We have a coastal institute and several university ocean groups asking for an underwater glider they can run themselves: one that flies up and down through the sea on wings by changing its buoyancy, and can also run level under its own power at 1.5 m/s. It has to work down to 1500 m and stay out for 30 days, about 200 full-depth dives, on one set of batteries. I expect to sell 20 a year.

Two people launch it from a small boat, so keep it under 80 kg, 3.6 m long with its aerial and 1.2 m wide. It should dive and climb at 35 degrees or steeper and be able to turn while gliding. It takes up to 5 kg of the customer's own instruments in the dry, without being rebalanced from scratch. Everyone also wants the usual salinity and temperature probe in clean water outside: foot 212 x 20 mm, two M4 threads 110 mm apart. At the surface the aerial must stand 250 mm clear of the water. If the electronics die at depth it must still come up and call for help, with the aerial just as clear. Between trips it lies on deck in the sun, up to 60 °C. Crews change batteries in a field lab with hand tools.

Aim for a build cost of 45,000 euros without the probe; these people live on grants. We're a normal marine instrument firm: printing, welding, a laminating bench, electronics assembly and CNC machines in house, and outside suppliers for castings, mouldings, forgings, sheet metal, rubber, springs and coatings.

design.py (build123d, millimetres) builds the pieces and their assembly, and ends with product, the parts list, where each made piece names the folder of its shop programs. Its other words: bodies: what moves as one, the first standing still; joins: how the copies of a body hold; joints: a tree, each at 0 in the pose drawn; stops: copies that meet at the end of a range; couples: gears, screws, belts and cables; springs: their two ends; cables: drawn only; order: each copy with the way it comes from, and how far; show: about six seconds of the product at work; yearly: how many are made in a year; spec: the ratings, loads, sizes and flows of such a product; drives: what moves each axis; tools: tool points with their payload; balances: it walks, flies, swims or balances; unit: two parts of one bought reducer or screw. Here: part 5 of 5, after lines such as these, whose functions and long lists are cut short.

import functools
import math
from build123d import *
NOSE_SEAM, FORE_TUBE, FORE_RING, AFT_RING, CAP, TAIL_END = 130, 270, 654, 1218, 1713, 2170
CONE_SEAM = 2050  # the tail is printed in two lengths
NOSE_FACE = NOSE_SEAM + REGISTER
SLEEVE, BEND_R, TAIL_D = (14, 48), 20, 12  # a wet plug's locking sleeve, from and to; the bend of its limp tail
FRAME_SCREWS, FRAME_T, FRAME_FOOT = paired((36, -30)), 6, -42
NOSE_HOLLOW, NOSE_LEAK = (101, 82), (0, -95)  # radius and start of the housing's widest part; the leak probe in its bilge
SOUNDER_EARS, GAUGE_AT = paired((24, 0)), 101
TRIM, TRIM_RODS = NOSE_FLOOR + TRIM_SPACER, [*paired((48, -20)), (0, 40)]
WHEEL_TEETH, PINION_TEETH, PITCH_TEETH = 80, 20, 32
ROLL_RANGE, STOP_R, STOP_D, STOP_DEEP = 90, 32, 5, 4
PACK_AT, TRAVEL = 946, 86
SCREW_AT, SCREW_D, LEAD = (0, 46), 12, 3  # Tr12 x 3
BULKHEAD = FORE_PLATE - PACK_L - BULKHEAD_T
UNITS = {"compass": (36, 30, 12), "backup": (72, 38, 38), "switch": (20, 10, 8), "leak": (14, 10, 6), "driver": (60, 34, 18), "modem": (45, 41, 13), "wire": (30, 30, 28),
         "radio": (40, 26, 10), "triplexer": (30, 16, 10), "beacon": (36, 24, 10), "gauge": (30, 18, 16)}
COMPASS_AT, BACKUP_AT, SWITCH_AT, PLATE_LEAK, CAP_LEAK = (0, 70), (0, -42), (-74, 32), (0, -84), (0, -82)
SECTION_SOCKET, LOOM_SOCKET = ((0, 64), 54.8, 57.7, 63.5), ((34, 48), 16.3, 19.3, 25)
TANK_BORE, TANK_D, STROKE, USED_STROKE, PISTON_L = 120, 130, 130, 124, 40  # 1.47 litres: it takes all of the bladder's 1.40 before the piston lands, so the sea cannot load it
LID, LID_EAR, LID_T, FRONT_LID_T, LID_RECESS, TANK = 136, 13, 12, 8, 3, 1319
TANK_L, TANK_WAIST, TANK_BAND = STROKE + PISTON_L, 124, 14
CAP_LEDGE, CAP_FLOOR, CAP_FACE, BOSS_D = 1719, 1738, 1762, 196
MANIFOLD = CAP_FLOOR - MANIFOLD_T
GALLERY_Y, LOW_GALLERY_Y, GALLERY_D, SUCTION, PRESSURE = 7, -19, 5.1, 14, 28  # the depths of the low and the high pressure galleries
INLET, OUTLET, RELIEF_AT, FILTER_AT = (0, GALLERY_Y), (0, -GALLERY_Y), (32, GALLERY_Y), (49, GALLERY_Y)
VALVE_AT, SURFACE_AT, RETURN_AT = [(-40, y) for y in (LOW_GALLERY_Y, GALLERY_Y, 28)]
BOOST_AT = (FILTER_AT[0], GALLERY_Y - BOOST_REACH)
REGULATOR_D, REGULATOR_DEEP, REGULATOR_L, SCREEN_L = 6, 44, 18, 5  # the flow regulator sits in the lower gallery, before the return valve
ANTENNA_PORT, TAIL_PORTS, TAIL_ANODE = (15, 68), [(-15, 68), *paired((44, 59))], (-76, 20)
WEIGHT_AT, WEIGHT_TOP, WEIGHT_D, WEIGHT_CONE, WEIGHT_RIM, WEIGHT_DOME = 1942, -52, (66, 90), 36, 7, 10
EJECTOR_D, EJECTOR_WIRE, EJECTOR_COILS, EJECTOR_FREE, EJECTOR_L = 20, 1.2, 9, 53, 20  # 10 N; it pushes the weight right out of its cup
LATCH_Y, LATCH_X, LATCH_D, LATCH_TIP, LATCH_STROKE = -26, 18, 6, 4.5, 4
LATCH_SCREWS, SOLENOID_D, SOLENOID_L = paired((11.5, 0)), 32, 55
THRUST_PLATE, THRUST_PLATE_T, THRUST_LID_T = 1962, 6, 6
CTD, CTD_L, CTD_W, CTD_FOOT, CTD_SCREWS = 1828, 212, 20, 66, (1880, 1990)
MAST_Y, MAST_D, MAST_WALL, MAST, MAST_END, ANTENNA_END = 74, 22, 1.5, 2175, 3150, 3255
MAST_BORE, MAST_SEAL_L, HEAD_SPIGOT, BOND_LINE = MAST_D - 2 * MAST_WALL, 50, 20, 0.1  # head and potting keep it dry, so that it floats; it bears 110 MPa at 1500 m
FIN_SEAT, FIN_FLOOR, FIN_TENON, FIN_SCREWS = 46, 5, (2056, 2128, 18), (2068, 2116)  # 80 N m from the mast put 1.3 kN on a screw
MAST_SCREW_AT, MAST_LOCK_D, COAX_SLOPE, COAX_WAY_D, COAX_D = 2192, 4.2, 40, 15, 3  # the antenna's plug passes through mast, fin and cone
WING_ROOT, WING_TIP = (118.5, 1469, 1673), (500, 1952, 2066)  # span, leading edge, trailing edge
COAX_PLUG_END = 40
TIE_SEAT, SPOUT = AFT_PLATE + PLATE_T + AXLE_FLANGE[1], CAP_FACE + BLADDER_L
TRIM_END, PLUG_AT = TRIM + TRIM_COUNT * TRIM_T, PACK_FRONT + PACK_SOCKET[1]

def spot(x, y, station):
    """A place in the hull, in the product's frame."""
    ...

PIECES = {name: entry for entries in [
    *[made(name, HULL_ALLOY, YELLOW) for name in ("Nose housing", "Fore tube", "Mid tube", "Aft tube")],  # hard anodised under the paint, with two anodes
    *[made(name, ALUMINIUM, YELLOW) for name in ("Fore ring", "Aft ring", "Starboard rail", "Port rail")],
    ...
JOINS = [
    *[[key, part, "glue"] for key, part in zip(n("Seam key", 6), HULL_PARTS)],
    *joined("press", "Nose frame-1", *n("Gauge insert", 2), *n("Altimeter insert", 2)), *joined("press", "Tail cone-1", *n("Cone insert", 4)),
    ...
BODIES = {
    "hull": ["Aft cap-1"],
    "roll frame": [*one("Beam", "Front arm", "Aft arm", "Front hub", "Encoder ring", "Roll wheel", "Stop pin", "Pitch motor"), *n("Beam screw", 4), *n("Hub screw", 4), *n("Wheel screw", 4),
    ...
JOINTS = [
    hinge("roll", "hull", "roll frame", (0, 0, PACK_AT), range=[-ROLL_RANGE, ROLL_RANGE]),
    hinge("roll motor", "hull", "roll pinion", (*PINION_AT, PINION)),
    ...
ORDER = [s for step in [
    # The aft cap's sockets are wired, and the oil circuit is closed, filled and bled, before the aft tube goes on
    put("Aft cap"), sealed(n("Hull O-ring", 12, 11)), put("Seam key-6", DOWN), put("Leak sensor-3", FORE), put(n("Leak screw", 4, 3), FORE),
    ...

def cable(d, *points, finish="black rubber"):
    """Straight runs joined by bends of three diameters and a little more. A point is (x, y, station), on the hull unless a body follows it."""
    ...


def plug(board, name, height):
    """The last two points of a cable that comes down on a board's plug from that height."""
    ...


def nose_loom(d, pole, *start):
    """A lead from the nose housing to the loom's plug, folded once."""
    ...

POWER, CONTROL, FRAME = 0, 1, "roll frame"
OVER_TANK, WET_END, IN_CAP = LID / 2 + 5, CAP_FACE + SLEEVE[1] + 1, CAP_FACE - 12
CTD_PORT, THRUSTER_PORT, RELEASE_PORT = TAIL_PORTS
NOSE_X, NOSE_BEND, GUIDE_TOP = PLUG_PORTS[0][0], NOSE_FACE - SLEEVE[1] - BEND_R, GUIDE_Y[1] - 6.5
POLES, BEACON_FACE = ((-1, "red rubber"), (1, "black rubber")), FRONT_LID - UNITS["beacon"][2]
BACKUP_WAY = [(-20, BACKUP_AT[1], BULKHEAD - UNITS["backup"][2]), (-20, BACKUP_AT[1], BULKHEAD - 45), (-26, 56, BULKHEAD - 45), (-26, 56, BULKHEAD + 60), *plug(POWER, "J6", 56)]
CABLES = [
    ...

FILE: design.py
    cable(5, (*RELEASE_PORT, WET_END), (*RELEASE_PORT, SPOUT), (-60, 24, WEIGHT_AT), (-60, LATCH_Y + SOLENOID_D / 2, WEIGHT_AT)),
    cable(COAX_D, (*ANTENNA_PORT, CAP_FACE + COAX_PLUG_END), (*ANTENNA_PORT, CTD - 12), (27, 48, CTD + 16), (27, 48, THRUST_PLATE - 10), (27, 68, THRUST_PLATE - 10), (27, 68, CTD + 16),
          (27, 88, CTD + 16), (27, 88, THRUST_PLATE), (25, 40, CONE_SEAM - 40), (20, 31, CONE_SEAM), (20, 31, FIN_SCREWS[1] + 6),
          (0, 36, MAST - (MAST_Y - 36) / math.tan(math.radians(COAX_SLOPE))), (0, MAST_Y, MAST), (0, MAST_Y, MAST_END - HEAD_SPIGOT)),

    cable(4, (NOSE_X - BEND_R, 0, NOSE_BEND), (44, 0, NOSE_BEND), (36, 0, GAUGE_AT - 6), (3, 0, GAUGE_AT - 6), (3, FRAME_FOOT + FRAME_T + UNITS["gauge"][2], GAUGE_AT - 6)),
    cable(4, (BEND_R - NOSE_X, 0, NOSE_BEND), (-48, 0, NOSE_BEND), (-41, -9, 39), (-19, -9, 39)),
    nose_loom(3, 4, (NOSE_X, 0, NOSE_FACE + 12)), nose_loom(3, -4, (-NOSE_X, 0, NOSE_FACE + 12)),
    nose_loom(1.5, 0, (*NOSE_LEAK, NOSE_SEAM + NOSE_HOLLOW[1] + UNITS["leak"][2]), (*NOSE_LEAK, FORE_TUBE - 25), (62, -45, FORE_TUBE - 25)),
    cable(3, (*LOOM_SOCKET[0], BULKHEAD + 10), *plug(CONTROL, "J6", LOOM_SOCKET[0][1]), finish="grey rubber"),
    cable(2.5, (-10, COMPASS_AT[1], BULKHEAD - UNITS["compass"][2]), (-10, COMPASS_AT[1], BULKHEAD - 24), (-29, 49, BULKHEAD - 24), (-29, 49, BULKHEAD + 16), *plug(CONTROL, "J5", 49)),
    *[cable(1.5, *[(x + pole, y, z) for x, y, z in BACKUP_WAY], finish=finish) for pole, finish in POLES],
    *[cable(1.5, (SWITCH_AT[0], SWITCH_AT[1] + pole, BULKHEAD - UNITS["switch"][2]), (SWITCH_AT[0], SWITCH_AT[1] + pole, BULKHEAD - 18), (-32 + pole, 56.5, BULKHEAD - 18),
            (-32 + pole, 56.5, BULKHEAD + 70), *[(x + pole, y, z) for x, y, z in plug(POWER, "J9", 56.5)], finish="red rubber") for pole in (-1, 1)],
]

product = {
    "name": "Petrel-II hybrid underwater glider",
    "yearly": 20,

    "pieces": PIECES,
    "bodies": BODIES,
    "joins": JOINS,
    "joints": JOINTS,
    "stops": [{"joint": "pitch", "at": -TRAVEL, "between": ["Pack front plate-1", "Buffer-1"]}, {"joint": "pitch", "at": TRAVEL, "between": ["Pack aft plate-1", "Buffer-2"]},
              {"joint": "oil piston", "at": 0, "between": ["Tank piston-1", "Tank aft lid-1"]}, {"joint": "oil piston", "at": STROKE, "between": ["Tank piston-1", "Tank front lid-1"]},
              {"joint": "release", "at": LATCH_STROKE, "between": ["Release pin-1", "Release solenoid-1"]}],
    "couples": [{"follows": "roll motor", "drive": "roll", "ratio": -WHEEL_TEETH / PINION_TEETH, "between": ["Roll pinion-1", "Roll wheel-1"]},
                {"follows": "lead screw", "drive": "pitch", "ratio": -360 / LEAD, "between": ["Lead screw-1", "Lead nut-1"], "unit": True},
                {"follows": "pitch motor", "drive": "lead screw", "ratio": -1, "between": ["Pitch gear-1", "Pitch gear-2"]}],
    "drives": [{"joint": "roll", "by": ["Roll motor-1", "Roll motor shaft-1"], "rated": 8, "peak": 8, "speed": 12, "brake": True},  # no brake: the worm locks itself
               {"joint": "pitch", "by": ["Pitch motor-1", "Pitch motor shaft-1"], "rated": 650, "peak": 650, "speed": 4.5, "brake": True},  # no brake: the thread locks itself
               {"joint": "pump", "by": ["Pump motor-1", "Pump motor shaft-1"], "rated": 0.45, "peak": 0.6, "speed": 18600},
               {"joint": "propeller", "by": ["Thruster motor-1", "Thruster motor shaft-1"], "rated": 0.36, "peak": 0.5, "speed": 15600},
               {"joint": "release", "by": ["Release solenoid-1", "Release pin-1"], "rated": 40, "peak": 40, "speed": 60}],
    "springs": [{"copy": "Ejector spring-1", "from": ["hull", spot(0, WEIGHT_TOP + EJECTOR_L, WEIGHT_AT)], "to": ["drop weight", spot(0, WEIGHT_TOP, WEIGHT_AT)]}],
    "tools": [{"on": "Nose housing-1", "at": spot(0, -7, (TRIM + TRIM_END) / 2), "payload_kg": 5}],  # it takes the place of as many trim weights, on their rods
    "balances": True,  # it swims
    "cables": CABLES,
    "order": ORDER,
    "show": [{"move": {"pitch": -TRAVEL, "oil piston": USED_STROKE}, "seconds": 1.2},
             {"move": {"roll": ROLL_RANGE}, "seconds": 0.8},  # turn
             {"move": {"pitch": TRAVEL, "oil piston": 0, "pump": 1800, "roll": -ROLL_RANGE}, "seconds": 1.6},
             {"move": {"pitch": 0, "roll": 0, "propeller": 1440}, "seconds": 1.6, "steady": True},
             {"move": {"release": LATCH_STROKE}, "seconds": 0.3}, {"move": {"drop": 110}, "seconds": 0.5}],
    "spec": {"grams": 69000, "volts": 26, "size": [2 * WING_TIP[0], ANTENNA_END, None],
             "flows": [{"of": "oil", "bar": 2, "in": spot(*BOOST_AT, TANK + TANK_L + 1), "out": spot(*INLET, MANIFOLD + 4), "bore": 3},  # tank to pump
                       {"of": "oil", "bar": 150, "in": spot(*OUTLET, MANIFOLD + 1), "out": spot(*OUTLET, CAP_FACE - SCREEN_L - 3), "bore": 2.5},  # pump to bladder, at 1500 m
                       {"of": "oil", "bar": 1, "in": spot(RETURN_AT[0], SURFACE_AT[1] + 10, MANIFOLD + SUCTION), "out": spot(*RETURN_AT, TANK + TANK_L + 1), "bore": 4}]},  # valves to tank
}
